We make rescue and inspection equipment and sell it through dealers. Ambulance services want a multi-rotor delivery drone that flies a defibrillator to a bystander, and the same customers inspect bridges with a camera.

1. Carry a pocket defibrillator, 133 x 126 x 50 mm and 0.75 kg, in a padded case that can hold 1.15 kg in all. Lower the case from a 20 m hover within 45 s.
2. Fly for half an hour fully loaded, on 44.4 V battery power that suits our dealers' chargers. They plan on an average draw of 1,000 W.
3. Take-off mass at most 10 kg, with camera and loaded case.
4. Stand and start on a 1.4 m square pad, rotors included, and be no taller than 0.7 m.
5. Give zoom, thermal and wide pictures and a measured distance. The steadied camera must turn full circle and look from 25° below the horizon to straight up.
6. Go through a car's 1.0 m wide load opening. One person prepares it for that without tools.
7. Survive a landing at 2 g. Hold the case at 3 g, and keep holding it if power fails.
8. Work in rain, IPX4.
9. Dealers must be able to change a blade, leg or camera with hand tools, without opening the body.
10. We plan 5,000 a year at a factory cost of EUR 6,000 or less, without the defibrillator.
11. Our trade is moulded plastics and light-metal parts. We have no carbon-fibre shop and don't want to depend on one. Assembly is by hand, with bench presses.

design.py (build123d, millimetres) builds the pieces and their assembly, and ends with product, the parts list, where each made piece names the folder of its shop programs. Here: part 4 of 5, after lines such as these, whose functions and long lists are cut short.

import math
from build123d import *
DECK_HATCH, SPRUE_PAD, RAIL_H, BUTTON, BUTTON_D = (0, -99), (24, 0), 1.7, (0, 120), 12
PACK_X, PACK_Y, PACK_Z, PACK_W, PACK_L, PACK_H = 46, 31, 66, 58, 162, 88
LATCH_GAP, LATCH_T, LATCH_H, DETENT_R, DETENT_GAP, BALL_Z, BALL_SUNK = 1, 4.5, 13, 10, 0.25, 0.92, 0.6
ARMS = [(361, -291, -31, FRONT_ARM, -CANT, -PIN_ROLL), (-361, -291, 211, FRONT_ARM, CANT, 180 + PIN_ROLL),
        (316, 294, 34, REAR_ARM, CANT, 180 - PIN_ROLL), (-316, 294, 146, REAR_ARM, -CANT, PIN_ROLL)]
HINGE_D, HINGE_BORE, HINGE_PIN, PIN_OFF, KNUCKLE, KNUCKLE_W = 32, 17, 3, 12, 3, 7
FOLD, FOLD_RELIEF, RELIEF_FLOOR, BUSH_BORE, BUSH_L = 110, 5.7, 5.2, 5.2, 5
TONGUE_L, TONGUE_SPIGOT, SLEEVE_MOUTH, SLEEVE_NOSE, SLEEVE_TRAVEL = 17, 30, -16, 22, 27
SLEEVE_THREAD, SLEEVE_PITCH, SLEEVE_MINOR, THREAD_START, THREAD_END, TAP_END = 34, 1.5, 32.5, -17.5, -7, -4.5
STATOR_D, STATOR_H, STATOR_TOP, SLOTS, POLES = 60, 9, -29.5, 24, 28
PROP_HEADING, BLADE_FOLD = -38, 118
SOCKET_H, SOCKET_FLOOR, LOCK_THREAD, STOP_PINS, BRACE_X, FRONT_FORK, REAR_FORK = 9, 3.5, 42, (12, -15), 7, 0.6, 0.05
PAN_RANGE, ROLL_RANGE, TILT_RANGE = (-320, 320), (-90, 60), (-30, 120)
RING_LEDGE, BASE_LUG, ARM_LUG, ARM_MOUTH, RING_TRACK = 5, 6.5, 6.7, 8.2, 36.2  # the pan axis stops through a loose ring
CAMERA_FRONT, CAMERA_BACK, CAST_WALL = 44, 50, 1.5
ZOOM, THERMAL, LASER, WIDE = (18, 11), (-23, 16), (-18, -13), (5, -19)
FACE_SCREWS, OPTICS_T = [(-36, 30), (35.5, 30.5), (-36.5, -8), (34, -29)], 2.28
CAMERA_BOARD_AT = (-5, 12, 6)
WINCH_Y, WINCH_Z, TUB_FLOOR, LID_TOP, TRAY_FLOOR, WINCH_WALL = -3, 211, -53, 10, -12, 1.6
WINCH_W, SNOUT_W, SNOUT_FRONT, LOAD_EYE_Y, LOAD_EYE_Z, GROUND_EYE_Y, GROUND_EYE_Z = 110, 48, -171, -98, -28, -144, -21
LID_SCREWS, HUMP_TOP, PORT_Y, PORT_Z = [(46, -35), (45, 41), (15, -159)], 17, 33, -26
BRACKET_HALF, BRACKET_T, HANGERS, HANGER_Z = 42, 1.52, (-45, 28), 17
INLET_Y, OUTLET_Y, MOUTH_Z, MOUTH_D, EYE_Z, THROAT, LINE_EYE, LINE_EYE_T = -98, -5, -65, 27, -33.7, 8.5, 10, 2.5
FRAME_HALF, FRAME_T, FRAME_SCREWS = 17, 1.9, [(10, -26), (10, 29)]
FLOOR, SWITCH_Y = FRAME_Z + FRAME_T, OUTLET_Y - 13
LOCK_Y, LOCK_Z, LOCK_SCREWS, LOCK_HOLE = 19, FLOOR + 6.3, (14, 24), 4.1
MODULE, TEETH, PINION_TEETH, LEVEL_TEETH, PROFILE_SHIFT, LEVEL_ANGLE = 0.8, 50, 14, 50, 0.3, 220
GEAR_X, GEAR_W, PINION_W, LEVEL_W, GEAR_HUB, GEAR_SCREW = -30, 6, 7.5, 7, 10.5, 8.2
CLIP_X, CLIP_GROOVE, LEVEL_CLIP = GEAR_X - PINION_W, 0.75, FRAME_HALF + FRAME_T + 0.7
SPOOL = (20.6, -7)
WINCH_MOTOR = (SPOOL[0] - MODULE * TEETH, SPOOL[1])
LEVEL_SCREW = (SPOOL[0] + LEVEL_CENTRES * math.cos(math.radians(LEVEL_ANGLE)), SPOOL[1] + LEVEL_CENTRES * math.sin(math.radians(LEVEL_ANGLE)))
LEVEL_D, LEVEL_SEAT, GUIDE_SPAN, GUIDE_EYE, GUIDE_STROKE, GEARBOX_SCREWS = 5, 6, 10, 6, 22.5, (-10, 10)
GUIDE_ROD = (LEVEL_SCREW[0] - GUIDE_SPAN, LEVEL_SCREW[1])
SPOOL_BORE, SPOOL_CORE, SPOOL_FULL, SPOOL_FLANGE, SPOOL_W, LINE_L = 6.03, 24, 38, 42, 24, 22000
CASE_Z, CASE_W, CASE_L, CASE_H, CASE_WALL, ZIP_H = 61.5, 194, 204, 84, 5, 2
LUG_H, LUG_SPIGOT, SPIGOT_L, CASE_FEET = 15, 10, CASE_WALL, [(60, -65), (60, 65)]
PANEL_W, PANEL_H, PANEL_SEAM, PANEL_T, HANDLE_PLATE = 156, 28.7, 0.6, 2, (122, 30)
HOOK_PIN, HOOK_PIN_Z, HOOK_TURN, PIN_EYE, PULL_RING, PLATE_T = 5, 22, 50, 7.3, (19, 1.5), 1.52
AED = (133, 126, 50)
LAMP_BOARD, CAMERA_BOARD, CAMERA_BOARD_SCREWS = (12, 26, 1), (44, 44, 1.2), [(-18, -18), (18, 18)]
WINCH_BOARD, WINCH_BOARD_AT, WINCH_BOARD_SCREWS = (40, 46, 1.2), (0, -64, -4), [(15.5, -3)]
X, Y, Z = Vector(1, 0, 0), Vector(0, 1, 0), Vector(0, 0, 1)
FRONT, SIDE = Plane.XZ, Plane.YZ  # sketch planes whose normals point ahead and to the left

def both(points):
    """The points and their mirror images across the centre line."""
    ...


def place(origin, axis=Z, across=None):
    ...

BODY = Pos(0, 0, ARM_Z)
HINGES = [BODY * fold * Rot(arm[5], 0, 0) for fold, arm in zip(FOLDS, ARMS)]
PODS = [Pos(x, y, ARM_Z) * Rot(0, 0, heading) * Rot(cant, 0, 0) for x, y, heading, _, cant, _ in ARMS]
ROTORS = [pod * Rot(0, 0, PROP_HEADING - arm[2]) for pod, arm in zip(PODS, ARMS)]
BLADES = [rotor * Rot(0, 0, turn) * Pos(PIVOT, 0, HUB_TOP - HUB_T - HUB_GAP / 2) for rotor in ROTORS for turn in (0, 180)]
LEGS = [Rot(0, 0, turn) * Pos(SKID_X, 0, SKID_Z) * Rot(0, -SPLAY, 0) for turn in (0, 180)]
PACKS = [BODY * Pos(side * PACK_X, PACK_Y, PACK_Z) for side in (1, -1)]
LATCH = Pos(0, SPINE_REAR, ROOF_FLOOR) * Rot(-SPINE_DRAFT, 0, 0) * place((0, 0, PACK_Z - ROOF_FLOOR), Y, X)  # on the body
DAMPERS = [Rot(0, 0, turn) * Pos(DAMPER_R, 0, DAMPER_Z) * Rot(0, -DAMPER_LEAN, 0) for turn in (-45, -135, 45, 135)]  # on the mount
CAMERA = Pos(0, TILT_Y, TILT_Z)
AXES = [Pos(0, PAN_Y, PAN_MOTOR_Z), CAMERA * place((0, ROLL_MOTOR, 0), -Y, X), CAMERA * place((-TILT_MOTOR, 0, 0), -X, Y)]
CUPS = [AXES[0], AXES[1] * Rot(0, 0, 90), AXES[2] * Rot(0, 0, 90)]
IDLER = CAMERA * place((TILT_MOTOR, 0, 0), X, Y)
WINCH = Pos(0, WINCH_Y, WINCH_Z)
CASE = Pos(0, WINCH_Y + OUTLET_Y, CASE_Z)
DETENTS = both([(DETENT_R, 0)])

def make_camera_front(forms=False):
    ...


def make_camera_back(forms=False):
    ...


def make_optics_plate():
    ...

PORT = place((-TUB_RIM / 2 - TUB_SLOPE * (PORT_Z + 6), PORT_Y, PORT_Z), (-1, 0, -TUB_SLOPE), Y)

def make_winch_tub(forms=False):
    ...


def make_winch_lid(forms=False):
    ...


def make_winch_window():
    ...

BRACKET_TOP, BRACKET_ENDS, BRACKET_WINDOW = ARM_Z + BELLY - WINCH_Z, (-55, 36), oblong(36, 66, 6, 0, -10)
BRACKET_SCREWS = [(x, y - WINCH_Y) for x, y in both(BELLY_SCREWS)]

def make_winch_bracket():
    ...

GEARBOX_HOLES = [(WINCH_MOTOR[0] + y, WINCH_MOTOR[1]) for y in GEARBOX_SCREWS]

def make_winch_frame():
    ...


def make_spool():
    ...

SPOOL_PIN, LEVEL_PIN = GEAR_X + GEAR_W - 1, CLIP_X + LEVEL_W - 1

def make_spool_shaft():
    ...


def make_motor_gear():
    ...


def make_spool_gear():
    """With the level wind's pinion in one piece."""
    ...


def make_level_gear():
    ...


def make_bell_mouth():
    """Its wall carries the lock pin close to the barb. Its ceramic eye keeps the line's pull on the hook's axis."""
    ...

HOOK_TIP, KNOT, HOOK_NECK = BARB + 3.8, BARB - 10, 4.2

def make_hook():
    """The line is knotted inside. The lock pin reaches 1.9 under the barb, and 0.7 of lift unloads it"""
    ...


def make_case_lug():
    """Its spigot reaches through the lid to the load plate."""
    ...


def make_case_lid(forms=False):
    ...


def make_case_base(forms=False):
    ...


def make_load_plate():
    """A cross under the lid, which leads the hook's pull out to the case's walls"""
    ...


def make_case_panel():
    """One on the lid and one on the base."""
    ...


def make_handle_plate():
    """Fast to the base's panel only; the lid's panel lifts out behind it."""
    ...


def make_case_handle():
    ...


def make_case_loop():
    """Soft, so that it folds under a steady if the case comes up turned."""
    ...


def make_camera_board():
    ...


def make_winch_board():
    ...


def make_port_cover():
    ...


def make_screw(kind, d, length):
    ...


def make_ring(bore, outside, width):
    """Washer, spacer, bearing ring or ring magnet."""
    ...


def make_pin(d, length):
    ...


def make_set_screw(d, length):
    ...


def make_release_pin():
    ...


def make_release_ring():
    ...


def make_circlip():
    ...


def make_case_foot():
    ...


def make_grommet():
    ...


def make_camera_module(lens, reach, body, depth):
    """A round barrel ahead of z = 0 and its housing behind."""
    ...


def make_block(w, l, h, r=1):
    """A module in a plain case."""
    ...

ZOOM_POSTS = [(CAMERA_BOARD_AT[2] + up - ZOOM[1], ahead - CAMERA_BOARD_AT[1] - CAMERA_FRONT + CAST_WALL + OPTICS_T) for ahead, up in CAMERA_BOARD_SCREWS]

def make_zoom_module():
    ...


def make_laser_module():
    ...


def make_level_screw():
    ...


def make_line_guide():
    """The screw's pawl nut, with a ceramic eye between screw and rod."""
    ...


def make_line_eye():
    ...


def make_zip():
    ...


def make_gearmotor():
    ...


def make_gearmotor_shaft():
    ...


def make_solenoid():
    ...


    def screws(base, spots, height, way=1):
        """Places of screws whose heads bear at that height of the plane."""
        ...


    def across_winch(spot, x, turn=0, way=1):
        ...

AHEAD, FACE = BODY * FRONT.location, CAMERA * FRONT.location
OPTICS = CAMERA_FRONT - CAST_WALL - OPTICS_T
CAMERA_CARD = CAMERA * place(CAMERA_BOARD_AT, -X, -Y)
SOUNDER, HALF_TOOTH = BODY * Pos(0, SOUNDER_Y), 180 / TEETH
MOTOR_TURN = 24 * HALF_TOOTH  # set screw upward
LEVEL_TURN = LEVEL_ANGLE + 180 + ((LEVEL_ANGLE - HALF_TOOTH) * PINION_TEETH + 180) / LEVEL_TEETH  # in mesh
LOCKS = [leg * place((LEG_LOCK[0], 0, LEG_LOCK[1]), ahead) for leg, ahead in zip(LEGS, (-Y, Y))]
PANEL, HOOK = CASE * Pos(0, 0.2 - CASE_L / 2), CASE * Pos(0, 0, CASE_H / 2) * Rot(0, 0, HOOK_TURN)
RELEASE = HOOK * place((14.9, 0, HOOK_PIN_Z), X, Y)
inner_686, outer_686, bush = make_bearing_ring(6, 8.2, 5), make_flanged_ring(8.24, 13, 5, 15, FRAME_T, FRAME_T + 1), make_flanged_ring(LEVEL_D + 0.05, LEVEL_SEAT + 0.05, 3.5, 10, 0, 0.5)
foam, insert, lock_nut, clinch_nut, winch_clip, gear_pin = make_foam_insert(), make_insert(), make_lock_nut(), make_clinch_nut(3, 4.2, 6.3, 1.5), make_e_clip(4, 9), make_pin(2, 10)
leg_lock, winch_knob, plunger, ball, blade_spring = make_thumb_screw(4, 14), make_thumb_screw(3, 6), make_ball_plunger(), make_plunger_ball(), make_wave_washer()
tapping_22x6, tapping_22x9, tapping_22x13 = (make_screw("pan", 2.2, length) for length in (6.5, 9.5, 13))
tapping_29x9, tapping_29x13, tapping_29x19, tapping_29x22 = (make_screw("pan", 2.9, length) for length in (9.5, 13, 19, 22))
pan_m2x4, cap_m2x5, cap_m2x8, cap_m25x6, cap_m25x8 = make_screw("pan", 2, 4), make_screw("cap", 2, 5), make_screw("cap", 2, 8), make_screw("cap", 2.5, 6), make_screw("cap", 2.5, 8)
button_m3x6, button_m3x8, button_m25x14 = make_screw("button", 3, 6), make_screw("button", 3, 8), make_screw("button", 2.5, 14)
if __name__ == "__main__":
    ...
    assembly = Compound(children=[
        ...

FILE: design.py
        CAMERA * make_camera_front(),  # Camera front-1
        CAMERA * make_camera_back(),  # Camera back-1
        FACE * Pos(0, 0, OPTICS) * make_optics_plate(),  # Optics plate-1
        *[at * pan_m2x4 for at in screws(FACE, FACE_SCREWS, CAMERA_FRONT)],  # Face screw
        FACE * Pos(*ZOOM, OPTICS) * make_zoom_module(),  # Zoom camera-1
        FACE * Pos(*THERMAL, OPTICS) * make_camera_module(26, 1.8, 28, 21),  # Thermal camera-1
        FACE * Pos(*WIDE, OPTICS) * make_camera_module(7, 3.2, 10, 8),  # Wide camera-1
        FACE * Pos(*LASER, OPTICS) * make_laser_module(),  # Laser rangefinder-1
        CAMERA_CARD * make_camera_board(),  # Camera board-1
        *[at * cap_m2x5 for at in screws(CAMERA_CARD, CAMERA_BOARD_SCREWS, CAMERA_BOARD[2])],  # Camera board screw
        WINCH * make_winch_bracket(),  # Winch bracket-1
        *[at * tapping_29x9 for at in screws(WINCH, BRACKET_SCREWS, BRACKET_TOP - BRACKET_T, -1)],  # Belly screw
        WINCH * make_winch_tub(),  # Winch tub-1
        WINCH * make_winch_lid(),  # Winch lid-1
        *[at * tapping_22x9 for at in screws(WINCH, both(LID_SCREWS[:2]), WINCH_WALL)],  # Lid screw
        *[at * tapping_22x6 for at in screws(WINCH, both(LID_SCREWS[2:]), WINCH_WALL)],  # Snout screw
        *[across_winch((y, HANGER_Z), way * (BRACKET_HALF - 0.05), 0, way) * insert for y in HANGERS for way in (1, -1)],  # Hanger insert
        *[across_winch((HANGERS[0], HANGER_Z), way * (BRACKET_HALF + BRACKET_T), 0, way) * winch_knob for way in (1, -1)],  # Winch knob
        *[across_winch((HANGERS[1], HANGER_Z), way * (BRACKET_HALF + BRACKET_T), 0, way) * button_m3x6 for way in (1, -1)],  # Hanger screw
        WINCH * place((0, SNOUT_FRONT + 3, 0), -Y, X) * make_winch_window(),  # Winch window-1
        across_winch((INLET_Y, 0), -SNOUT_W / 2, 0, -1) * make_grommet(),  # Grommet-1
        WINCH * place((0, LOAD_EYE_Y, LOAD_EYE_Z + WINCH_WALL), -Z, X) * make_camera_module(16, 2.5, 19, 10),  # Load camera-1
        WINCH * place((0, GROUND_EYE_Y, GROUND_EYE_Z + WINCH_WALL), -Z, X) * make_camera_module(21, 1.2, 24, 9),  # Ground rangefinder-1
        WINCH * Pos(*WINCH_BOARD_AT) * make_winch_board(),  # Winch board-1
        *[at * tapping_22x6 for at in screws(WINCH * Pos(*WINCH_BOARD_AT), both(WINCH_BOARD_SCREWS), WINCH_BOARD[2])],  # Winch board screw
        WINCH * make_winch_frame(),  # Winch frame-1
        *[at * clinch_nut for at in screws(WINCH, both(FRAME_SCREWS), FLOOR)],  # Frame nut
        *[at * button_m3x6 for at in screws(WINCH, both(FRAME_SCREWS), TUB_FLOOR, -1)],  # Frame screw
        across_winch(WINCH_MOTOR, -FRAME_HALF) * make_gearmotor(),  # Winch motor-1
        across_winch(WINCH_MOTOR, -FRAME_HALF, MOTOR_TURN) * make_gearmotor_shaft(),  # Winch motor shaft-1
        *[across_winch(spot, -FRAME_HALF - FRAME_T, 0, -1) * button_m3x6 for spot in GEARBOX_HOLES],  # Gearbox screw
        across_winch(WINCH_MOTOR, GEAR_X, MOTOR_TURN) * make_motor_gear(),  # Motor gear-1
        across_winch(WINCH_MOTOR, GEAR_X, MOTOR_TURN) * place((6.5, 0, GEAR_SCREW), X) * make_set_screw(3, 4),  # Gear set screw-1
        across_winch(SPOOL, GEAR_X, HALF_TOOTH) * make_spool_gear(),  # Spool gear-1
        across_winch(SPOOL, 0, HALF_TOOTH) * make_spool(),  # Spool-1
        across_winch(SPOOL, 0, HALF_TOOTH) * make_spool_shaft(),  # Spool shaft-1
        across_winch(SPOOL, 0, HALF_TOOTH) * place((10.5, 0, 0), X) * make_set_screw(4, 8),  # Spool set screw-1
        across_winch(SPOOL, -SPOOL_W / 2) * make_ring(SPOOL_CORE, SPOOL_FULL, SPOOL_W),  # Wound line-1
        *[across_winch(SPOOL, way * FRAME_HALF, 0, way) * outer_686 for way in (1, -1)],  # Spool bearing outer
        *[across_winch(SPOOL, way * FRAME_HALF, 0, way) * inner_686 for way in (1, -1)],  # Spool bearing inner
        across_winch(LEVEL_SCREW, CLIP_X, LEVEL_TURN) * make_level_gear(),  # Level gear-1
        across_winch(LEVEL_SCREW, 0, LEVEL_TURN) * make_level_screw(),  # Level screw-1
        *[across_winch(*seat) * place((-5, 0, 0), X) * gear_pin for seat in ((SPOOL, SPOOL_PIN, HALF_TOOTH), (LEVEL_SCREW, LEVEL_PIN, LEVEL_TURN))],  # Gear pin
        *[across_winch(spot, CLIP_X, 90, -1) * winch_clip for spot in (SPOOL, LEVEL_SCREW)],  # Gear clip
        *[across_winch(LEVEL_SCREW, way * (FRAME_HALF + FRAME_T + 0.5), 0, -way) * bush for way in (1, -1)],  # Level bush
        *[across_winch(LEVEL_SCREW, way * LEVEL_CLIP, -90 * way, way) * winch_clip for way in (1, -1)],  # Level clip
        across_winch(LEVEL_SCREW, 0) * make_line_guide(),  # Line guide-1
        across_winch(GUIDE_ROD, -20) * make_pin(3, 40),  # Guide rod-1
        WINCH * Pos(0, OUTLET_Y) * make_bell_mouth(),  # Bell mouth-1
        WINCH * Pos(0, OUTLET_Y, EYE_Z - LINE_EYE_T) * make_line_eye(),  # Line eye-1
        WINCH * Pos(0, OUTLET_Y, FLOOR) * Rot(0, 0, -90) * make_circlip(),  # Mouth circlip-1
        WINCH * PORT * make_port_cover(),  # Port cover-1
        WINCH * Pos(0, LOCK_Y, FLOOR) * make_solenoid(),  # Lock solenoid-1
        WINCH * place((0, OUTLET_Y + HOOK_NECK / 2 + 0.1, LOCK_Z), Y) * make_pin(4, 22.8),  # Lock pin-1
        *[at * make_screw("cap", 2, 6) for at in screws(WINCH, [(0, y) for y in LOCK_SCREWS], TUB_FLOOR, -1)],  # Solenoid screw
        WINCH * Pos(0, SWITCH_Y, FLOOR) * make_block(10, 7, 9),  # End switch-1
        HOOK * make_hook(),  # Hook-1
        HOOK * make_case_lug(),  # Case lug-1
        RELEASE * make_release_pin(),  # Release pin-1
        RELEASE * Pos(0, -0.4, PIN_EYE) * Rot(90, 0, 0) * Pos(0, 0, -PIN_EYE) * make_release_ring(),  # Release ring-1
        CASE * place((0, 0, CASE_H / 2 - SPIGOT_L), -Z, X) * make_load_plate(),  # Load plate-1
        CASE * place((0, 0, CASE_H / 2 - SPIGOT_L - PLATE_T), -Z) * make_screw("button", 5, 16),  # Case screw-1
        CASE * make_case_lid(),  # Case lid-1
        CASE * Rot(180, 0, 0) * make_case_base(),  # Case base-1
        CASE * make_zip(),  # Zip-1
        *[CASE * Rot(turn, 0, 0) * foam for turn in (180, 0)],  # Foam insert
        CASE * Pos(0, 0, -AED[2] / 2) * make_block(*AED, 10),  # Defibrillator-1
        *[PANEL * FRONT.location * Pos(0, way * (PANEL_H + PANEL_SEAM) / 2) * make_case_panel() for way in (-1, 1)],  # Case panel
        PANEL * FRONT.location * Pos(0, 0, PANEL_T) * make_handle_plate(),  # Handle plate-1
        PANEL * Pos(0, 0.6 - 2 * PANEL_T) * Rot(0, 0, 180) * make_case_handle(),  # Case handle-1
        *[at * make_case_foot() for at in screws(CASE, both(CASE_FEET), -CASE_H / 2)],  # Case foot
        CASE * Pos(0, 14 - CASE_L / 2, CASE_H / 2) * FRONT.location * make_case_loop(),  # Case loop-1
    ])

    # ---- Pieces

    def made(material, finish, *names):
        return {name: {"folder": name.lower().replace(" ", "_"), "material": material, "finish": finish} for name in names}

    def standard(size, *names, finish="blackened steel"):
        return {name: {"bought": size, "finish": finish} for name in names}

    def unit(what, material, finish, grams, **more):
        return {"bought": what, "material": material, "finish": finish, "grams": grams, **more}

    def thread(d, pitch, start, end, male=False):
        return {"male": male, "d": d, "pitch": pitch, "from": list(start), "to": list(end)}

    GREY, BLACK, WHITE, TEAL, ORANGE = "#303032", "#1c1c1d", "#e4e0de", "#2e8f96", "#ff5a0a"
    MOTOR_KIT = "frameless brushless outrunner motor kit 6009, 24 slots, 28 poles, 48 V, 130 KV, 0.8 N m, 18 A peak"
    GIMBAL_KIT = "frameless brushless gimbal motor kit 2805, 12 slots, 14 poles, 17 V, 8 ohm, 0.1 N m at 0.5 A, 1 A peak"
    GEARMOTOR = "planetary gear motor 28 mm, 24 V, 25 W, 19:1, 400 rpm, 0.4 N m, with Hall encoder and spring-applied brake 0.06 N m, 24 V, 3 W"
    SOLENOID = "pull solenoid 24 V, 3 W, frame 20 x 12 x 11, stroke 4, with return spring"
    LEVEL_WIND = "self-reversing lead screw 5 x 3, stroke 22.5, ends machined, with pawl nut and ceramic line eye"
    DETENT_PIN = "detent pin 5 x 30 with ring, stainless, 12 kN double shear"
    PLUNGER = "ball plunger M5 x 12, slot, steel, 6 to 12 N"
    pieces = {
        **made("PA6-GF30", f"{GREY} plastic", "Lower hull", "Deck", "Spine", "Pack latch"),
        **made("PA6-GF30", f"{BLACK} plastic", "Lock sleeve", "Pod", "Pod cap", "Blade CW", "Blade CCW", "Tee", "Case steady", "Mount sill"),
        **made("PC-ABS", f"{GREY} plastic", "Nose", "Roof"),
        **made("PC-ABS V0", f"{GREY} plastic", "Pack shell left", "Pack shell right"),
        **made("ASA", f"{BLACK} plastic", "Sounder shell", "Antenna dish"),
        **made("ASA", f"{TEAL} plastic", "Mast"),
        **made("ASA", f"{ORANGE} plastic", "Radome"),
        **made("ASA", f"{WHITE} plastic", "Winch tub", "Winch lid"),
        **made("ASA", "#b4b2b0 plastic", "Case panel", "Handle plate"),
        **made("ASA", "#1580c8 plastic", "Case handle"),
        **made("TPE", "#d0a818 plastic", "Case loop"),
        **made("PC", "#e02818 plastic", "Lamp lens"),
        **made("PC", "clear", "Beacon lens", "Winch window", "Duct cover"),
        **made("acetal (POM)", f"{WHITE} plastic", "Hook", "Case lug", "Spool gear"),
        **made("PA6", f"{WHITE} plastic", "Level gear"),
        **made("acetal (POM)", f"{BLACK} plastic", "Spool", "Stop ring"),
        **made("rubber EPDM", "black rubber", "Foot", "Inertial pad", "Port cover"),
        **made("silicone", "black rubber", "Damper", "Thermal pad"),
        **made("foam", "#98101e plastic", "Case lid", "Case base"),
        **made("foam", f"{GREY} plastic", "Foam insert", "Nose gasket", "Nose seal", "Steady pad"),
        **made("aluminium A380", f"{BLACK} paint", "Bulkhead", "Leg socket", "Front trestle", "Rear trestle", "Spider"),
        **made("aluminium A380", f"{GREY} paint", "Pan arm left", "Pan arm right", "Yoke half", "Camera front", "Camera back"),
        **made("aluminium 6061-T6", f"{BLACK} paint", "Strut", "Skid"),
        **made("aluminium 6061-T6", "black anodised", "Hinge fork", "Hinge tongue", "Motor base", "Motor bell", "Gimbal socket", "Lock ring", "Pan base",
               "Stator carrier", "Rotor cup", "Tilt trunnion", "Idler housing", "Bell mouth", "Motor gear"),
        **made("aluminium 6061-T6", f"{TEAL} paint", "Front arm tube"),
        **made("aluminium 6061-T6", f"{ORANGE} paint", "Rear arm tube"),
        **made("aluminium 5052-H32", "black anodised", "Hub plate", "Optics plate", "Leg tie"),
        **made("aluminium 5052-H32", "aluminium", "Winch bracket", "Winch frame", "Load plate"),
        **made("stainless steel 303", "stainless steel", "Motor shaft", "Hollow shaft", "Spool shaft"),
        **made("FR4", "green", "Power board", "Flight board", "Roof board", "Speed controller", "Lamp board", "Gimbal driver", "Camera board", "Winch board"),
        "Front rotor ring": {"folder": "rotor_ring", "material": "mild steel S235", "finish": f"{TEAL} paint"},
        "Rear rotor ring": {"folder": "rotor_ring", "material": "mild steel S235", "finish": f"{ORANGE} paint"},
        **standard("TAPPING 2.2x6.5", "Roof board screw", "Snout screw", "Winch board screw"),
        **standard("TAPPING 2.2x9.5", "Lid screw"),
        **standard("TAPPING 2.2x13", "Pod screw"),
        **standard("TAPPING 2.9x9.5", "Bulkhead screw", "Spine screw", "Roof screw", "Power board screw", "Belly screw"),
        **standard("TAPPING 2.9x13", "Hull screw"),
        **standard("TAPPING 2.9x19", "Lug screw"),
        **standard("TAPPING 2.9x22", "Mount screw"),
        **standard("ISO7045 M2x4", "Carrier screw", "Cup screw", "Face screw"),
        **standard("ISO4762 M2x5", "Driver screw", "Camera board screw"),
        **standard("ISO4762 M2x6", "Solenoid screw"),
        **standard("ISO4762 M2x8", "Controller screw"),
        **standard("ISO4762 M2.5x6", "Flight board screw"),
        **standard("ISO4762 M2.5x8", "Socket screw"),
        **standard("ISO4762 M3x6", "Motor screw"),
        **standard("ISO4762 M3x8", "Nose screw"),
        **standard("ISO4762 M3x16", "Hub screw", "Steady screw"),
        **standard("ISO7380 M2.5x14", "Fan screw"),
        **standard("ISO7380 M3x6", "Hanger screw", "Frame screw", "Gearbox screw"),
        **standard("ISO7380 M3x8", "Fork screw"),
        **standard("ISO7380 M4x10", "Tie screw"),
        **standard("ISO7380 M5x16", "Case screw"),
        **standard("ISO4026 M4x8", "Spool set screw"),
        **standard("ISO4026 M3x4", "Gear set screw"),
        **standard("ISO10511 M3", "Hub nut", "Steady nut"),
        **standard("CLINCH M3", "Frame nut", finish="stainless steel"),
        **standard("CLINCH M4", "Leg nut", finish="stainless steel"),
        **standard("ORING 29x2", "Sleeve O-ring", finish="black rubber"),
        **standard("ISO2338 3x22", "Tube pin", finish="stainless steel"),
        **standard("ISO2338 3x28", "Leg pin", finish="stainless steel"),
        **standard("ISO2338 2x8", "Socket key", finish="stainless steel"),
        **standard("ISO2338 2x10", "Gear pin", finish="stainless steel"),
        **standard("ISO2338 3x40", "Guide rod", finish="stainless steel"),
        **standard("INSERT M3x4", "Latch insert", "Hanger insert", finish="brass"),
        **standard("FOOT 16x2", "Case foot", finish="#6a4a4c plastic"),
        **standard("DIN6799 4", "Gear clip", "Level clip"),
        **standard("DIN6799 6", "Shaft clip"),
        **standard("BEARING 688", "Motor bearing outer", "Motor bearing inner", finish="steel"),
        "Gimbal bearing outer": unit("ball bearing MR128ZZ 8 x 12 x 3.5", "steel", "steel", 0.6),
        "Gimbal bearing inner": unit("ball bearing MR128ZZ 8 x 12 x 3.5", "steel", "steel", 0.4),
        "Spool bearing outer": unit("sealed ball bearing 686 with snap ring, 6 x 13 x 5", "steel", "steel", 2),
        "Spool bearing inner": unit("sealed ball bearing 686 with snap ring, 6 x 13 x 5", "steel", "steel", 1),
        "Hinge pin": unit("hardened dowel pin 3 m6 x 16, ISO 8734", "stainless steel 420", "stainless steel", 0.9),
        "Latch washer": unit("shim ring DIN 988, 4 x 8 x 0.5", "stainless steel", "stainless steel", 0.15),
        "Ball plunger": unit(PLUNGER, "mild steel", "blackened steel", 1.4, threads=[thread(5, 0.8, (0, 0, 0), (0, 0, -12), True)]),
        "Plunger ball": unit(PLUNGER, "hardened steel", "steel", 0.11),
        "Level bush": unit("flanged plain bush 5 x 6 x 3.5, flange 10, plastic", "acetal (POM)", "grey plastic", 0.1),
        "Level screw": unit(LEVEL_WIND, "stainless steel", "stainless steel", 9),
        "Line guide": unit(LEVEL_WIND, "acetal and ceramic", "black plastic", 1),
        "Controller spacer": unit("aluminium spacer 2.2 x 4 x 3", "aluminium", "aluminium", 0.1),
        "Hub spacer": unit("spacer sleeve 3.2 x 5 x 6", "stainless steel", "stainless steel", 0.55),
        "Blade washer": unit("PTFE washer 5.2 x 15 x 0.8", "PTFE", "white plastic", 0.27),
        "Blade wave washer": unit("light wave spring washer 5.3 x 14 x 0.3, free height 1.3, 33 N at 0.8", "stainless spring steel 301", "stainless steel", 0.3, flexible=True),
        "Line eye": unit("polished ceramic guide ring 2 x 10 x 2.5", "alumina ceramic", "white plastic", 0.7),
        "Mouth circlip": unit("shaft circlip DIN 471 14 x 1, groove 13.4 x 1.1", "spring steel", "blackened steel", 0.6, flexible=True),
        "Latch screw": unit("shoulder screw 4 x 6, M3, 12.9", "alloy steel 12.9", "blackened steel", 1.7, threads=[thread(3, 0.5, (0, 0, 0), (0, 0, -7), True)]),
        "Leg lock": unit("knurled thumb screw M4 x 14, with collar, head 16 x 9.5, locking patch", "stainless steel", f"{BLACK} paint", 8.9, threads=[thread(4, 0.7, (0, 0, 0), (0, 0, -14), True)]),
        "Winch knob": unit("knurled thumb screw M3 x 6, with collar, head 12 x 7.5, locking patch", "stainless steel", f"{WHITE} paint", 3.6, threads=[thread(3, 0.5, (0, 0, 0), (0, 0, -6), True)]),
        "Release pin": unit(DETENT_PIN, "stainless steel", "stainless steel", 7),
        "Release ring": unit(DETENT_PIN, "stainless steel", "stainless steel", 0.9),
        "Grommet": unit("rubber grommet for a 6.4 hole, bore 4", "rubber", "black rubber", 0.2),
        "Fan grommet": unit("rubber grommet for a 4.6 hole, bore 2.6", "rubber", "black rubber", 0.1),
        **{name: unit("slit rubber cable seal for a 20 bore, 5 long, hole 5.2", "rubber", "black rubber", 1.6) for name in ("Fork bush", "Tube bush")},
        "Power button": unit("sealed push button M12, rubber cap, momentary, IP67", "PA6", "black plastic", 3, threads=[thread(BUTTON_D, 0.75, (0, 0, 0), (0, 0, -9), True)]),
        "Button nut": unit("panel nut M12 x 0.75", "PA6", "black plastic", 0.2, threads=[thread(BUTTON_D, 0.75, (0, 0, 0), (0, 0, -3))]),
        "Neck bush": unit("slit rubber cable seal for a 10 bore, 5 long, hole 3", "rubber", "black rubber", 0.5),
        "Wound line": unit("polyethylene braid line 0.8 mm, 70 kgf, 23 m", "HDPE", "white plastic", 10),
        "Zip": unit("open-end coil zip on cloth tape, 600 long, with slider", "fabric", "#7c0c18 plastic", 9),
        "Stator": unit(MOTOR_KIT, "electrical steel and copper", "copper", 125),
        "Rotor magnets": unit(MOTOR_KIT, "neodymium", "nickel", 18),
        "Gimbal stator": unit(GIMBAL_KIT, "electrical steel and copper", "copper", 15),
        "Gimbal magnets": unit(GIMBAL_KIT, "neodymium and steel", "nickel", 8),
        "Encoder ring": unit("encoder ring magnet 12 x 8 on a steel hub", "neodymium", "nickel", 1.4),
        "Cell stack": unit("lithium polymer battery 12S, 44.4 V, 5935 mAh, 274 Wh, with protection board, output switch with precharge and wake input, 35 A fuse, thermistor, heater film and blade socket", "lithium pouch cells", "aluminium", 1260),
        "Pack connector": unit("battery blade connector, 5 ways, 60 V, 40 A", "PA6-GF30", "black plastic", 8),
        "Vision processor": unit("vision processor module 5 V 8 W, with heat spreader", "aluminium", "aluminium", 32),
        "Inertial module": unit("twin inertial sensor and barometer module, 5 V, CAN", "aluminium", "aluminium", 22),
        "Fan": unit("sealed cooling blower 3010, 5 V 1 W, 7 m3/h", "PBT-GF30", "black plastic", 8),
        "Side stereo bar": unit("stereo camera and infrared rangefinder module, base 118, 5 V", "glass and plastic", "black plastic", 14),
        "Stereo bar": unit("stereo camera and infrared rangefinder module, base 56, 5 V", "glass and plastic", "black plastic", 9),
        "Vision camera": unit("vision camera module, 5 V", "glass and plastic", "black plastic", 3),
        "Pilot camera": unit("wide-angle pilot camera module, 5 V", "glass and plastic", "#4a4a50 plastic", 10),
        "Front rangefinder": unit("infrared rangefinder module, 5 V", "glass and plastic", "black plastic", 4),
        "Load camera": unit("camera module with M16 lens, 5 V", "glass and plastic", "black plastic", 7),
        "Ground rangefinder": unit("laser rangefinder module 40 m, 5 V", "glass and plastic", "#4a4a50 plastic", 8),
        "Zoom camera": unit("23x zoom camera block, 5 V 3 W", "glass and aluminium", "#4a4644 plastic", 190,
                            threads=[thread(2, 0.4, (CAMERA_BOARD_AT[0] - ZOOM[0], *spot), (-18, *spot)) for spot in ZOOM_POSTS]),
        "Thermal camera": unit("thermal camera core 640 x 512, 5 V 1 W", "germanium and aluminium", "#101012 plastic", 45),
        "Wide camera": unit("wide-angle camera module, 5 V", "glass and plastic", "#4a4a50 plastic", 4),
        "Laser rangefinder": unit("laser rangefinder module 1200 m, 5 V", "glass and aluminium", "#dcdcdc plastic", 32),
        "Gimbal port": unit("sealed panel feed-through, JST GH 6 both sides", "PA6-GF30", "black plastic", 2),
        "Payload adapter": unit("payload port adapter and modem, 24 V, with push-pull and SMA sockets", "ABS", f"{BLACK} plastic", 35),
        "Adapter plug": unit("angled latching push-pull plug, size 0, 6 ways, 2.5 A", "PA6", f"{WHITE} plastic", 5),
        "Link antenna": unit("dipole antenna 2.4 and 5.8 GHz, U.FL", "FR4", "green", 2),
        "Satellite antenna": unit("helical RTK antenna, U.FL", "FR4", "copper", 16),
        "Leg aerial": unit("puck antenna with tube saddle", "ABS", f"{BLACK} plastic", 14),
        "Speaker": unit("weatherproof loudspeaker 40 x 9, 8 ohm, 2 W", "steel", "black plastic", 18),
        "Winch motor": unit(GEARMOTOR, "steel", "steel", 215, threads=[thread(3, 0.5, (x, 0, 0), (x, 0, 6)) for x in GEARBOX_SCREWS]),
        "Winch motor shaft": unit(GEARMOTOR, "steel", "steel", 4),
        "Lock solenoid": unit(SOLENOID, "zinc steel", "zinc steel", 10, threads=[thread(2, 0.4, (0, y - LOCK_Y, 0), (0, y - LOCK_Y, 3.2)) for y in LOCK_SCREWS]),
        "Lock pin": unit(SOLENOID, "steel", "steel", 2.2),
        "End switch": unit("reflective light barrier 10 x 7 x 9, 5 V", "PC", "black plastic", 1),
        "Defibrillator": unit("pocket defibrillator with pads", "ABS", "#e8c020 plastic", 750, prop=True),
    }
    pieces["Hinge fork"]["threads"] = [thread(SLEEVE_THREAD, SLEEVE_PITCH, (THREAD_START, 0, 0), (THREAD_END, 0, 0), True)]
    pieces["Lock sleeve"]["threads"] = [thread(SLEEVE_THREAD, SLEEVE_PITCH, (SLEEVE_MOUTH, 0, 0), (TAP_END, 0, 0))]
    pieces["Gimbal socket"]["threads"] = [thread(LOCK_THREAD, 1, (0, 0, 4.5), (0, 0, SOCKET_H), True)]
    pieces["Lock ring"]["threads"] = [thread(LOCK_THREAD, 1, (0, 0, 4), (0, 0, SOCKET_H))]
    pieces["Pack latch"]["threads"] = [thread(5, 0.8, (*at, 0), (*at, LATCH_H)) for at in DETENTS]

    # ---- What moves, and what holds

    def of(name, first, last=None):
        """Copies 1 to first, or first to last."""
        return [f"{name}-{k}" for k in (range(first, last + 1) if last else range(1, first + 1))]

    def share(name, n, each):
        """The copies that belong to the nth of several like sub-assemblies."""
        return of(name, (n - 1) * each + 1, n * each)

    def nth(n, *names):
        return [f"{name}-{n}" for name in names]

    def spot(at, *point):
        return [round(v, 3) for v in (at * Pos(*point) if point else at).position]

    def way(at, direction=Z):
        return [round(v, 6) for v in (at * Pos(direction)).position - at.position]

    def joint(name, kind, on, moves, at, axis=Z, **more):
        return {"name": name, "type": kind, "on": on, "moves": moves, "at": spot(at), "axis": way(at, axis), **more}

    def put(copies, side=None, travel=30, **more):
        return {"put": [copies] if isinstance(copies, str) else copies, **({"from": list(side), "travel": travel} if side is not None else {}), **more}

    def group(name, *steps):
        return {"group": name, "steps": list(steps)}

    def joined(how, host, *copies):
        return [[copy, host, how] for copy in copies]

    CORNERS = ("front left", "front right", "rear left", "rear right")
    bodies, joints, joins, stops, drives, arm_steps, pod_steps, propeller_steps = {"frame": ["Lower hull-1"]}, [], [], [], [], [], [], []
    for n, (corner, hinge, tip, rotor) in enumerate(zip(CORNERS, HINGES, PODS, ROTORS), 1):
        end, m = ("Front", n) if n < 3 else ("Rear", n - 2)
        tube, ring = f"{end} arm tube-{m}", f"{end} rotor ring-{m}"
        aerial = nth(m, "Link antenna", "Mast") if n < 3 else nth(m, "Antenna dish", "Satellite antenna", "Radome")
        blades = share("Blade CW" if n in (1, 4) else "Blade CCW", 1 if n < 3 else 2, 2)
        outers, inners, plates, washers, waves = (share(name, n, 2) for name in ("Motor bearing outer", "Motor bearing inner", "Hub plate", "Blade washer", "Blade wave washer"))
        arm, up, down, out = f"{corner} arm", way(tip), way(tip, -Z), way(tip, X)
        bodies[arm] = [tube, *aerial, *outers, *nth(n, "Hinge tongue", "Sleeve O-ring", "Tube pin", "Tube bush", "Pod", "Pod cap", "Lamp lens", "Lamp board", "Motor base", "Stator", "Speed controller", "Thermal pad"),
                       *share("Pod screw", n, 4), *share("Motor screw", n, 4), *share("Controller spacer", n, 2), *share("Controller screw", n, 2)]
        bodies[f"{corner} sleeve"] = nth(n, "Lock sleeve")
        bodies[f"{corner} rotor"] = [ring, *inners, *plates, *washers, *waves, *nth(n, "Motor bell", "Rotor magnets", "Motor shaft", "Shaft clip"),
                                     *share("Hub spacer", n, 4), *share("Hub screw", n, 4), *share("Hub nut", n, 2)]
        unscrewed = 360 * SLEEVE_TRAVEL / SLEEVE_PITCH
        joints += [joint(f"{corner} fold", "hinge", "frame", arm, hinge * Pos(0, PIN_OFF), range=[0, FOLD], holds_by=nth(n, "Lock sleeve", "Hinge fork"),
                         after={f"{corner} lock": unscrewed, f"{corner} rotor": (ARMS[n - 1][2] - PROP_HEADING + 180 * (n in (2, 3))) % 360, f"{corner} blade 1": -78, f"{corner} blade 2": 78,
                                **({"rear right rotor": 90} if n == 2 else {})}),
                   joint(f"{corner} lock", "screw", arm, f"{corner} sleeve", hinge, X, pitch=SLEEVE_PITCH, range=[0, unscrewed], comes_out=True),  # off the fork's thread it folds with the arm
                   joint(f"{corner} rotor", "hinge", arm, f"{corner} rotor", tip * Pos(0, 0, STATOR_TOP))]
        for k, blade in enumerate(blades):
            bodies[f"{corner} blade {k + 1}"] = [blade]
            joints.append(joint(f"{corner} blade {k + 1}", "hinge", f"{corner} rotor", f"{corner} blade {k + 1}", BLADES[2 * n - 2 + k], range=[-BLADE_FOLD, BLADE_FOLD], holds_by=[waves[k], blade]))
        stops += [{"joint": f"{corner} fold", "at": at, "between": nth(n, "Hinge tongue", "Hinge fork")} for at in (0, FOLD)]
        drives.append({"joint": f"{corner} rotor", "by": nth(n, "Stator", "Rotor magnets"), "rated": 0.8, "peak": 1.3, "speed": 27600})  # hover 22 N, 3200 rpm, 0.62 N m; 45 N at the peak
        joins += [*joined("press", f"Hinge fork-{n}", *nth(n, "Hinge pin", "Fork bush")), *joined("press", tube, f"Tube bush-{n}"),
                  *joined("press", f"Hinge tongue-{n}", f"Tube pin-{n}"), *joined("glue", f"Pod-{n}", f"Pod cap-{n}"),  # glue on a seam is soft silicone sealant, which peels for service
                  *joined("glue", tube, *nth(n, "Hinge tongue", "Pod")), *joined("press", f"Motor base-{n}", *outers),
                  *joined("glue", f"Motor base-{n}", *nth(n, "Stator", "Thermal pad")), *joined("press", f"Motor bell-{n}", ring, f"Motor shaft-{n}"),
                  *joined("press", f"Motor shaft-{n}", *inners), *joined("glue", ring, *nth(n, "Rotor magnets", "Motor bell")), *joined("glue", f"Lamp lens-{n}", *nth(n, "Lamp board", "Pod"))]
        joins += [*joined("glue", f"Motor bell-{n}", *share("Hub screw", n, 4)[2:]), *joined("glue", f"Motor base-{n}", *share("Motor screw", n, 4), *share("Controller screw", n, 2)),
                  *joined("glue", f"Hinge fork-{n}", f"Fork screw-{n}", f"Fork screw-{n + 4}")]  # glue on a screw is thread locker, which a key undoes
        joins += joined("glue", f"Pod cap-{n}", *aerial) if n < 3 else joined("glue", aerial[0], f"Pod cap-{n}", *aerial[1:])
        arm_steps += [
            group(f"{corner} bell", put(f"Motor bell-{n}"), put(ring, up), put(f"Rotor magnets-{n}", up)),
            group(f"{corner} motor", put(f"Motor base-{n}"), put([outers[1], inners[1]], down),
                  put(f"Motor shaft-{n}", down),  # a tube through the empty seat backs the inner ring
                  put([outers[0], inners[0]], up),  # pressed by both rings at once, with base and shaft both backed
                  put(f"Stator-{n}", down, 40), put(f"@{corner} bell", down, 40),  # a pin on the floor of the shaft's bore backs it, and spares the clip's groove
                  put(f"Shaft clip-{n}", way(rotor, -X), 45), put([f"Thermal pad-{n}", *share("Controller spacer", n, 2)], up), put(f"Speed controller-{n}", up),
                  put(share("Controller screw", n, 2), up), put(f"Pod-{n}", up, 40), put(share("Motor screw", n, 4), up, 40)),
            group(f"{corner} lamp", put(f"Lamp lens-{n}"), put(f"Lamp board-{n}", way(tip, -X))),
            group(arm, put(f"Hinge tongue-{n}"), put(f"Hinge fork-{n}", way(hinge, -X)), put(f"Hinge pin-{n}", way(hinge)), put(f"Sleeve O-ring-{n}", out, 50), put(f"Lock sleeve-{n}", out, 70),
                  put(tube, out, 40), put(f"Tube pin-{n}", way(hinge)), put(f"Fork bush-{n}", way(hinge, -X)), put(f"Tube bush-{n}", out), put(f"@{corner} motor", down), put(f"@{corner} lamp", up)),
            put(f"@{arm}", Z, 80)]
        pod_steps += [put(f"Pod cap-{n}", up), put(share("Pod screw", n, 4), up, 45), *[put(copy, up, 70) for copy in aerial]]
        propeller_steps += [
            group(f"{corner} propeller", put(plates[0]), put(share("Hub spacer", n, 4), down), put(washers, down), put(blades, down), put(waves, down), put(plates[1], down),
                  put(share("Hub screw", n, 4)[:2], down), put(share("Hub nut", n, 2), up)),
            put(f"@{corner} propeller", down), put(share("Hub screw", n, 4)[2:], down)]

    def fixed_side(n):
        return [*nth(n, "Stator carrier", "Gimbal stator", "Gimbal driver"), *share("Gimbal bearing outer", n, 2), *share("Driver screw", n, 2), *share("Carrier screw", n, 2)]

    def turning_side(n):
        return [*nth(n, "Rotor cup", "Gimbal magnets", "Hollow shaft", "Encoder ring"), *share("Gimbal bearing inner", n, 2), *share("Cup screw", n, 2)]

    CAMERA_MODULES = nth(1, "Wide camera", "Laser rangefinder", "Thermal camera", "Zoom camera")
    bodies["pan arm"] = [*nth(1, "Pan arm left", "Pan arm right"), *turning_side(1), *fixed_side(2)]
    bodies["yoke"] = [*of("Yoke half", 2), *turning_side(2), *turning_side(3), "Idler housing-1", "Gimbal bearing outer-7", *share("Cup screw", 4, 2)]
    bodies["camera"] = [*nth(1, "Camera front", "Camera back", "Optics plate", "Camera board", "Tilt trunnion"), *CAMERA_MODULES, *of("Face screw", 4), *of("Camera board screw", 2),
                        *fixed_side(3), "Gimbal bearing inner-7", *share("Carrier screw", 4, 2)]
    bodies["stop ring"] = ["Stop ring-1"]
    # At power-up pan runs gently to a stop, which tells its single-turn sensor the turn that it is in.
    joints += [joint("pan", "hinge", "frame", "pan arm", AXES[0] * Pos(0, 0, 7), range=list(PAN_RANGE)),
               joint("stop ring", "hinge", "frame", "stop ring", AXES[0] * Pos(0, 0, BASE_LUG)),
               joint("roll", "hinge", "pan arm", "yoke", AXES[1] * Pos(0, 0, 7), range=list(ROLL_RANGE)),
               joint("tilt", "hinge", "yoke", "camera", AXES[2] * Pos(0, 0, 7), range=list(TILT_RANGE))]
    stops += [*({"joint": "pan", "at": at, "between": ["Stop ring-1", "Pan base-1"]} for at in PAN_RANGE),
              *({"joint": "roll", "at": at, "between": [half, "Pan arm left-1"]} for at, half in zip(ROLL_RANGE, of("Yoke half", 2))),
              *({"joint": "tilt", "at": at, "between": ["Camera front-1", "Yoke half-2"]} for at in TILT_RANGE)]
    cartridge_steps = []
    for n, (axis, at) in enumerate(zip(("pan", "roll", "tilt"), AXES), 1):
        outers, inners, up, down = share("Gimbal bearing outer", n, 2), share("Gimbal bearing inner", n, 2), way(at), way(at, -Z)
        drives.append({"joint": axis, "by": nth(n, "Gimbal stator", "Gimbal magnets"), "rated": 0.1, "peak": 0.2, "speed": 180 if axis == "roll" else 100})
        joins += [*joined("press", f"Stator carrier-{n}", *outers), *joined("glue", f"Stator carrier-{n}", f"Gimbal stator-{n}"), *joined("press", f"Hollow shaft-{n}", f"Rotor cup-{n}", *inners),
                  *joined("glue", f"Rotor cup-{n}", f"Gimbal magnets-{n}"), *joined("glue", f"Hollow shaft-{n}", f"Encoder ring-{n}"), *joined("solder", f"Gimbal driver-{n}", f"Gimbal stator-{n}"),
                  *joined("glue", f"Stator carrier-{n}", *share("Carrier screw", n, 2)), *joined("glue", f"Rotor cup-{n}", *share("Cup screw", n, 2))]
        cartridge_steps += [
            group(f"{axis} rotor", put(f"Rotor cup-{n}"), put(f"Gimbal magnets-{n}", down)),
            group(f"{axis} motor", put(f"Stator carrier-{n}"), put([outers[1], inners[1]], up),
                  put(f"Hollow shaft-{n}", up),  # a tube through the empty seat backs the inner ring
                  put([outers[0], inners[0]], down),  # pressed by both rings at once, with carrier and shaft both backed
                  put(f"Gimbal stator-{n}", up), put(f"@{axis} rotor", up),  # the shaft's free end stands on the anvil
                  put(f"Encoder ring-{n}", down), put(f"Gimbal driver-{n}", down), put(share("Driver screw", n, 2), down))]

    LINE_PER_DEGREE = math.radians((SPOOL_CORE + SPOOL_FULL) / 4)
    bodies.update({
        "latch": ["Pack latch-1", *of("Ball plunger", 2)],
        **{f"detent {n}": nth(n, "Plunger ball") for n in (1, 2)},
        "left pack": nth(1, "Pack shell left", "Pack shell right", "Cell stack"),
        "right pack": nth(2, "Pack shell left", "Pack shell right", "Cell stack"),
        "winch output": nth(1, "Winch motor shaft", "Motor gear", "Gear set screw"),
        "spool": [*nth(1, "Spool", "Spool shaft", "Spool set screw", "Wound line", "Spool gear", "Gear pin", "Gear clip"), *of("Spool bearing inner", 2)],
        "level screw": [*nth(1, "Level screw", "Level gear"), *nth(2, "Gear pin", "Gear clip"), *of("Level clip", 2)],
        "line guide": ["Line guide-1"],
        "lock pin": ["Lock pin-1"],
        "load": [*nth(1, "Hook", "Case lug", "Release pin", "Release ring", "Load plate", "Case screw", "Case lid", "Case base", "Zip", "Defibrillator", "Handle plate", "Case handle", "Case loop"),
                 *of("Foam insert", 2), *of("Case panel", 2), *of("Case foot", 4)]})

    joints += [
        joint("latch", "hinge", "frame", "latch", BODY * LATCH, holds_by=["Plunger ball-1", "Spine-1"]),
        *[joint(f"detent {n}", "slide", "latch", f"detent {n}", at, range=[0, 0.8]) for n, at in enumerate(screws(BODY * LATCH, DETENTS, BALL_Z), 1)],
        *[joint(pack, "slide", "frame", pack, at, Y, range=[0, PACK_L], comes_out=True, after={"latch": 90}) for pack, at in zip(("left pack", "right pack"), PACKS)],
        joint("hook lock", "slide", "frame", "lock pin", WINCH * Pos(0, LOCK_Y, LOCK_Z), Y, range=[0, 4]),
        joint("winch", "hinge", "frame", "winch output", across_winch(WINCH_MOTOR, -FRAME_HALF), -Z, range=[0, round(LINE_L / LINE_PER_DEGREE)], after={"hook lock": 4}, lifted=True),
        joint("spool", "hinge", "frame", "spool", across_winch(SPOOL, 0)),
        joint("level screw", "hinge", "frame", "level screw", across_winch(LEVEL_SCREW, 0)),
        joint("line guide", "slide", "frame", "line guide", across_winch(GUIDE_ROD, 0), range=[-GUIDE_STROKE / 2, GUIDE_STROKE / 2]),
        joint("line", "cord", "frame", "load", WINCH * Pos(0, OUTLET_Y, EYE_Z), -Z, range=[0, LINE_L], lifted=True)]  # paid out in flight; its inner end is only tucked in, so that a snagged line runs off
    followers = [{"joint": f"detent {n}", "between": [f"Plunger ball-{n}", "Spine-1"], "toward": -1} for n in (1, 2)]
    followers.append({"joint": "stop ring", "between": ["Stop ring-1", "Pan arm left-1", "Pan arm right-1"], "pushed": True})
    couples = [{"follows": "spool", "drive": "winch", "ratio": 1, "between": ["Spool gear-1", "Motor gear-1"]},
               {"follows": "level screw", "drive": "spool", "ratio": -PINION_TEETH / LEVEL_TEETH, "between": ["Level gear-1", "Spool gear-1"]},
               {"follows": "line guide", "drive": "level screw", "ratio": -GUIDE_STROKE / 2 * LINE_PER_DEGREE / LINE_L * LEVEL_TEETH / PINION_TEETH, "between": ["Line guide-1", "Level screw-1"], "unit": True},
               {"follows": "line", "drive": "spool", "ratio": LINE_PER_DEGREE, "drum": "Spool-1"}]
    drives += [{"joint": "winch", "by": ["Winch motor-1", "Winch motor shaft-1"], "rated": 0.4, "peak": 0.6, "speed": 2400, "brake": True},  # the driver's 1.6 A limit sets the peak; unpowered, the brake holds 1.14 N m
               {"joint": "hook lock", "by": ["Lock solenoid-1", "Lock pin-1"], "rated": 0.6, "peak": 0.6, "speed": 100}]  # its pull at full stroke
    joins += [
        *joined("glue", "Lower hull-1", "Stereo bar-3"), *joined("glue", "Deck-1", *of("Pack connector", 2), "Inertial pad-1"), *joined("glue", "Inertial pad-1", "Inertial module-1"),
        *joined("press", "Bulkhead-1", "Fan grommet-1"), *joined("solder", "Flight board-1", "Vision processor-1"), *joined("glue", "Spine-1", *of("Side stereo bar", 2), *of("Stereo bar", 2), "Duct cover-1"),
        *joined("glue", "Bulkhead-1", "Nose gasket-1", *of("Thermal pad", 5, 6)), *joined("glue", "Deck-1", "Nose seal-1"),
        *joined("glue", "Lower hull-1", "Deck-1"), *joined("glue", "Spine-1", "Roof-1"),  # sealant, led round the forks, the leg lugs and the roof's cable way too
        *joined("press", "Spine-1", "Latch insert-1"), *joined("press", "Winch lid-1", *of("Hanger insert", 4)),  # knurled, and pressed in hot
        *joined("glue", "Nose-1", *of("Vision camera", 2), *nth(1, "Pilot camera", "Front rangefinder", "Gimbal port")), *joined("glue", "Roof-1", "Beacon lens-1", "Payload adapter-1"),
        *joined("snap", "Payload adapter-1", "Adapter plug-1"),
        *joined("glue", "Sounder shell-1", "Speaker-1", "Neck bush-1", "Sounder shell-2", "Lower hull-1"),
        *[join for n in (1, 2) for join in joined("glue", f"Pack shell left-{n}", *nth(n, "Pack shell right", "Cell stack")) + joined("glue", f"Tee-{n}", *nth(n, "Strut", "Skid"))
          + joined("press", f"Skid-{n}", *share("Foot", n, 2)) + joined("clamp", f"Strut-{n}", *nth(n, "Case steady", "Leg socket"))
          + joined("press", f"Leg socket-{n}", *nth(n, "Leg nut", "Leg pin")) + joined("glue", f"Leg socket-{n}", f"Tie screw-{n}") + joined("glue", f"Case steady-{n}", f"Steady pad-{n}")],
        *joined("glue", "Skid-2", "Leg aerial-1"), *joined("snap", "Spider-1", *of("Damper", 4)), *joined("snap", "Front trestle-1", *of("Damper", 2)), *joined("snap", "Rear trestle-1", *of("Damper", 3, 4)),
        *joined("press", "Idler housing-1", "Gimbal bearing outer-7"), *joined("press", "Tilt trunnion-1", "Gimbal bearing inner-7"),  # the trunnion is a push fit that finds its own depth
        *joined("glue", "Optics plate-1", *CAMERA_MODULES), *joined("glue", "Gimbal socket-1", *of("Socket screw", 4)), *joined("press", "Gimbal socket-1", "Socket key-1"),
        *joined("glue", "Winch tub-1", *nth(1, "Winch window", "Load camera", "Ground rangefinder", "Port cover")), *joined("glue", "Bell mouth-1", "Line eye-1"),
        *joined("press", "Winch frame-1", *of("Spool bearing outer", 2), *of("Level bush", 2), "Guide rod-1", *of("Frame nut", 4)), *joined("glue", "Motor gear-1", "Gear set screw-1"),
        *joined("press", "Spool shaft-1", "Gear pin-1", *of("Spool bearing inner", 2)), *joined("press", "Level screw-1", "Gear pin-2"), *joined("glue", "Winch motor-1", *of("Gearbox screw", 2)),
        *joined("linked", "Spool-1", "Wound line-1"), *joined("glue", "Winch frame-1", "End switch-1", "Bell mouth-1"),
        *joined("snap", "Release pin-1", "Hook-1", "Case lug-1"), *joined("linked", "Release pin-1", "Release ring-1"),  # a helper pulls the ring to free the case
        *joined("sew", "Zip-1", "Case lid-1", "Case base-1"),
        *joined("glue", "Case base-1", "Foam insert-1", "Case panel-1", *of("Case foot", 4)), *joined("glue", "Case lid-1", "Foam insert-2", "Case panel-2", "Case loop-1", "Load plate-1"),
        *joined("weld", "Handle plate-1", "Case panel-1", "Case handle-1")]

    # ---- Order of assembly

    leg_steps = []
    for n, (leg, lock) in enumerate(zip(LEGS, LOCKS), 1):
        feet = share("Foot", n, 2)
        leg_steps += [group(f"leg {n}", put(f"Tee-{n}"), put(f"Skid-{n}", Y, 200), put(feet[0], way(leg, Y)), put(feet[1], way(leg, -Y)), put(f"Strut-{n}", way(leg), 40),
                            put(f"Case steady-{n}", way(leg), 200), put(share("Steady screw", n, 2), way(leg, -Y)), put(share("Steady nut", n, 2), way(leg, Y)), put(f"Steady pad-{n}", -Z)),
                      put(f"@leg {n}", way(leg, -Z), 70), put(f"Leg lock-{n}", way(lock))]
    order = [
        put("Lower hull-1"), put("Stereo bar-3", Z, 40), put("Power board-1", Z), put(of("Power board screw", 4), Z),
        *arm_steps, put(of("Fork screw", 4), -Z),
        put("Sounder shell-1", Z), put(nth(1, "Speaker", "Neck bush"), Z), put("Sounder shell-2", Z), *pod_steps,
        group("deck", put("Deck-1"), put([*of("Pack connector", 2), "Power button-1"], Z), put("Button nut-1", -Z)), put("@deck", Z, 40),
        *[group(f"leg socket {n}", put(f"Leg socket-{n}"), put(nth(n, "Leg nut", "Leg pin"), Y, 40)) for n in (1, 2)], put("@leg socket 1", X), put("@leg socket 2", -X),
        put("Leg tie-1", -Z), put(of("Tie screw", 2), -Z),
        put(of("Hull screw", 8) + of("Lug screw", 4), -Z, 60), put(of("Fork screw", 5, 8), Z),
        group("flight computer", put("Flight board-1"), put("Vision processor-1", Y)),
        group("centre frame", put("Bulkhead-1"), put(nth(1, "Fan grommet", "Nose gasket") + of("Thermal pad", 5, 6), -Y), put("Fan-1", Y), put(of("Fan screw", 2), Y), put("@flight computer", -Y), put(of("Flight board screw", 4), -Y)),
        put("@centre frame", Z), put(of("Bulkhead screw", 2), Z, 130), put(nth(1, "Inertial pad", "Nose seal"), Z), put("Inertial module-1", Z),
        group("spine", put("Spine-1"), put("Latch insert-1", way(LATCH))), put("@spine", Z, 125), put(of("Spine screw", 3), Z, 130), put("Duct cover-1", Z),
        put([*of("Side stereo bar", 2), "Stereo bar-1"], Z), put("Roof board-1", Z), put(of("Roof board screw", 4), Z), put("Stereo bar-2", Z),
        group("roof", put("Roof-1"), put(["Beacon lens-1", "Payload adapter-1"], Z)), put("@roof", Z), put(of("Roof screw", 4), Z),
        group("nose", put("Nose-1"), put([*of("Vision camera", 2), "Pilot camera-1", "Front rangefinder-1"], Y, 70), put("Gimbal port-1", Z)),
        put("@nose", path=[[0, -6, 0], [0, 0, 130]]), put(of("Nose screw", 2), -Y, 60),
        *[group(f"pack {n}", put(f"Pack shell left-{n}"), put(f"Cell stack-{n}", -X), put(f"Pack shell right-{n}", -X)) for n in (1, 2)], put("@pack 1", Y, 180), put("@pack 2", Y, 180),
        group("latch", put("Pack latch-1"), *[put(nth(n, "Ball plunger", "Plunger ball"), way(LATCH)) for n in (1, 2)]),
        put("@latch", way(LATCH)), put("Latch washer-1", way(LATCH)), put("Latch screw-1", way(LATCH)),
        group("mount", put("Spider-1"), put("Gimbal socket-1", Z), put("Socket key-1", Z), put(of("Socket screw", 4), -Z), *[put(f"Damper-{n}", way(at)) for n, at in enumerate(DAMPERS, 1)],
              put(nth(1, "Rear trestle", "Front trestle"), Z, 60)),
        put(of("Mount sill", 2), Z), put("@mount", Z), put(of("Mount screw", 4), Z, 70),
        *cartridge_steps,
        group("optics", put("Optics plate-1"), *[put(module, Y) for module in CAMERA_MODULES], put("Camera board-1", -X, 45), put(of("Camera board screw", 2), -X, 45)),
        group("idler", put("Idler housing-1"), put(nth(7, "Gimbal bearing outer", "Gimbal bearing inner"), -X), put("Tilt trunnion-1", -X)),
        group("pan drive", put("Pan base-1"), put("Lock ring-1", Z), put("@pan motor", Z), put("Carrier screw-1", X), put("Carrier screw-2", -X), put("Stop ring-1", Z)),
        group("gimbal", put("Camera front-1"), put("@optics", Y, 60), put(of("Face screw", 4), -Y), put("@tilt motor", Y, 70), put("@idler", Y, 70), put("Camera back-1", Y, 50),
              put(["Carrier screw-5", "Carrier screw-7"], Y), put(["Carrier screw-6", "Carrier screw-8"], -Y),
              put("Yoke half-1", -Z, 50), put("@roll motor", Z, 60), put("Yoke half-2", Z, 50),
              *[put(f"Cup screw-{2 * n + k}", way(at, X * side)) for n, at in enumerate(CUPS[1:] + [IDLER * Rot(0, 0, 90)], 1) for k, side in ((1, 1), (2, -1))],
              put("Pan arm left-1", X), put("@pan drive", -X, 40), put("Pan arm right-1", -X), put(["Cup screw-1", "Carrier screw-3"], X), put(["Cup screw-2", "Carrier screw-4"], -X)),
        put("@gimbal", Z, 40),
        put("Winch bracket-1", -Z), put(of("Belly screw", 4), -Z),
        group("winch drive", put("Winch frame-1"), put(of("Frame nut", 4), Z, 60), put(nth(1, "Spool bearing outer", "Spool bearing inner"), X), put(nth(2, "Spool bearing outer", "Spool bearing inner"), -X),
              put("Bell mouth-1", -Z), put("Mouth circlip-1", Z, 60), put(nth(1, "Line eye", "End switch"), Z, 60), put(nth(1, "Lock solenoid", "Lock pin"), Y, 45),
              put("Level bush-1", X), put("Level bush-2", -X),
              put("Line guide-1", Z, 50), put("Guide rod-1", X, 50), put("Level screw-1", -X, 70), put(of("Level clip", 2), Z, 40),
              put("Spool-1", Z, 40), put("Spool shaft-1", -X, 60), put("Spool set screw-1", way(across_winch(SPOOL, 0, HALF_TOOTH), X)), put("Wound line-1", in_place="wound"),
              put("Gear pin-1", way(across_winch(SPOOL, 0, HALF_TOOTH), X)), put("Gear pin-2", way(across_winch(LEVEL_SCREW, 0, LEVEL_TURN), X), 40),
              put(["Winch motor-1", "Winch motor shaft-1"], X, 60), put(of("Gearbox screw", 2), -X), put("Motor gear-1", -X), put("Gear set screw-1", way(across_winch(WINCH_MOTOR, 0, MOTOR_TURN), X)),
              put("Spool gear-1", -X), put("Level gear-1", -X), put(of("Gear clip", 2), Z, 45)),
        group("winch", put("Winch tub-1"), put("@winch drive", Z, 70), put(of("Frame screw", 4), -Z), put("Port cover-1", -X),
              put(of("Solenoid screw", 2), -Z), put(nth(1, "Load camera", "Ground rangefinder", "Winch window", "Grommet"), Z, 40),
              put("Winch board-1", Z), put(of("Winch board screw", 2), Z), put("Winch lid-1", Z), put(of("Lid screw", 4) + of("Snout screw", 2), Z),
              put(["Hanger insert-1", "Hanger insert-3"], X), put(["Hanger insert-2", "Hanger insert-4"], -X)),
        put("@winch", -Z), put(["Winch knob-1", "Hanger screw-1"], X), put(["Winch knob-2", "Hanger screw-2"], -X),
        *leg_steps, put("Leg aerial-1", Z), put("Adapter plug-1", -Y, 10), *propeller_steps,
        group("case lid", put("Case lid-1"), put("Case lug-1", Z), put("Load plate-1", -Z, 45), put("Case screw-1", -Z, 60), put("Foam insert-2", -Z, 45), put("Case loop-1", Z), put("Case panel-2", -Y)),
        group("case", put("Case base-1"), put("Zip-1", Z), put("Foam insert-1", Z, 45), put("Defibrillator-1", Z), put("@case lid", Z), put("Case panel-1", -Y), put("Handle plate-1", -Y),
              put("Case handle-1", -Y), put(of("Case foot", 4), -Z), put("Hook-1", Z), put(nth(1, "Release pin", "Release ring"), way(RELEASE), 40)),
        put("@case", -Z, 180, aside={"Lock pin-1": [0, 4, 0]})]



    COLOURS = {"GND": "black", "CAN_H": "yellow", "CAN_L": "green", "AXIS_H": "yellow", "AXIS_L": "green", "U": "black", "V": "red", "W": "yellow"}
    harnesses = []

    def socket(board, ref, **more):
        return {"board": board, "ref": ref, **more}

    def outlet(copy, by, at, point, out, row, **more):
        return {"on": copy, "by": by, "at": spot(at, *point), "out": way(at, out), "row": way(at, row), **more}

    def hold(copy, at, point, along, how="by"):
        return {**({"by": how, "on": copy} if how == "tape" else {how: copy}), "at": spot(at, *point), "along": way(at, along)}

    def led(at, *points):
        return [spot(at, *point) for point in points]

    def colour(net):
        return COLOURS.get(net) or ("red" if net[0] == "+" or net == "PORT24" else "white" if net[-1] == "-" else "blue")

    def wires(nets, size, amps, a="a", b="b", first=1):
        """Pin for pin; the current flows in the supply wires, or in all where there is no ground."""
        return [[net, f"{a}.{first + k}", f"{b}.{k + 1}", f"{size} {colour(net)}", amps if colour(net) in ("red", "black") or "GND" not in nets else 0.02] for k, net in enumerate(nets)]

    def cores(nets, first=1):
        return [[net, str(k), str(k), colour(net), 0.02] for k, net in enumerate(nets, first)]

    def harness(name, after, ends, runs, conductors, holds=None, cover=None, **more):
        """runs: (from, free length, points, to), and the run's own cover if it has one."""
        vias = [([a, length, *points, b], own[0] if own else cover) for a, length, points, b, *own in runs]
        harnesses.append({"name": name, "after": after, "ends": ends, "holds": holds or {}, "runs": [{"via": via, "cover": over} if over else via for via, over in vias], "wires": conductors, **more})

    def link(name, length, after, a, b, points, nets, amps, size="AWG28 silicone", cover="twisted"):
        harness(name, after, {"a": a, "b": b}, [("a", length, points, "b")], wires(nets, size, amps), cover=cover)

    POWER, FLIGHT, ROOF, CARD, WINCH_CARD = nth(1, "Power board", "Flight board", "Roof board", "Camera board", "Winch board")
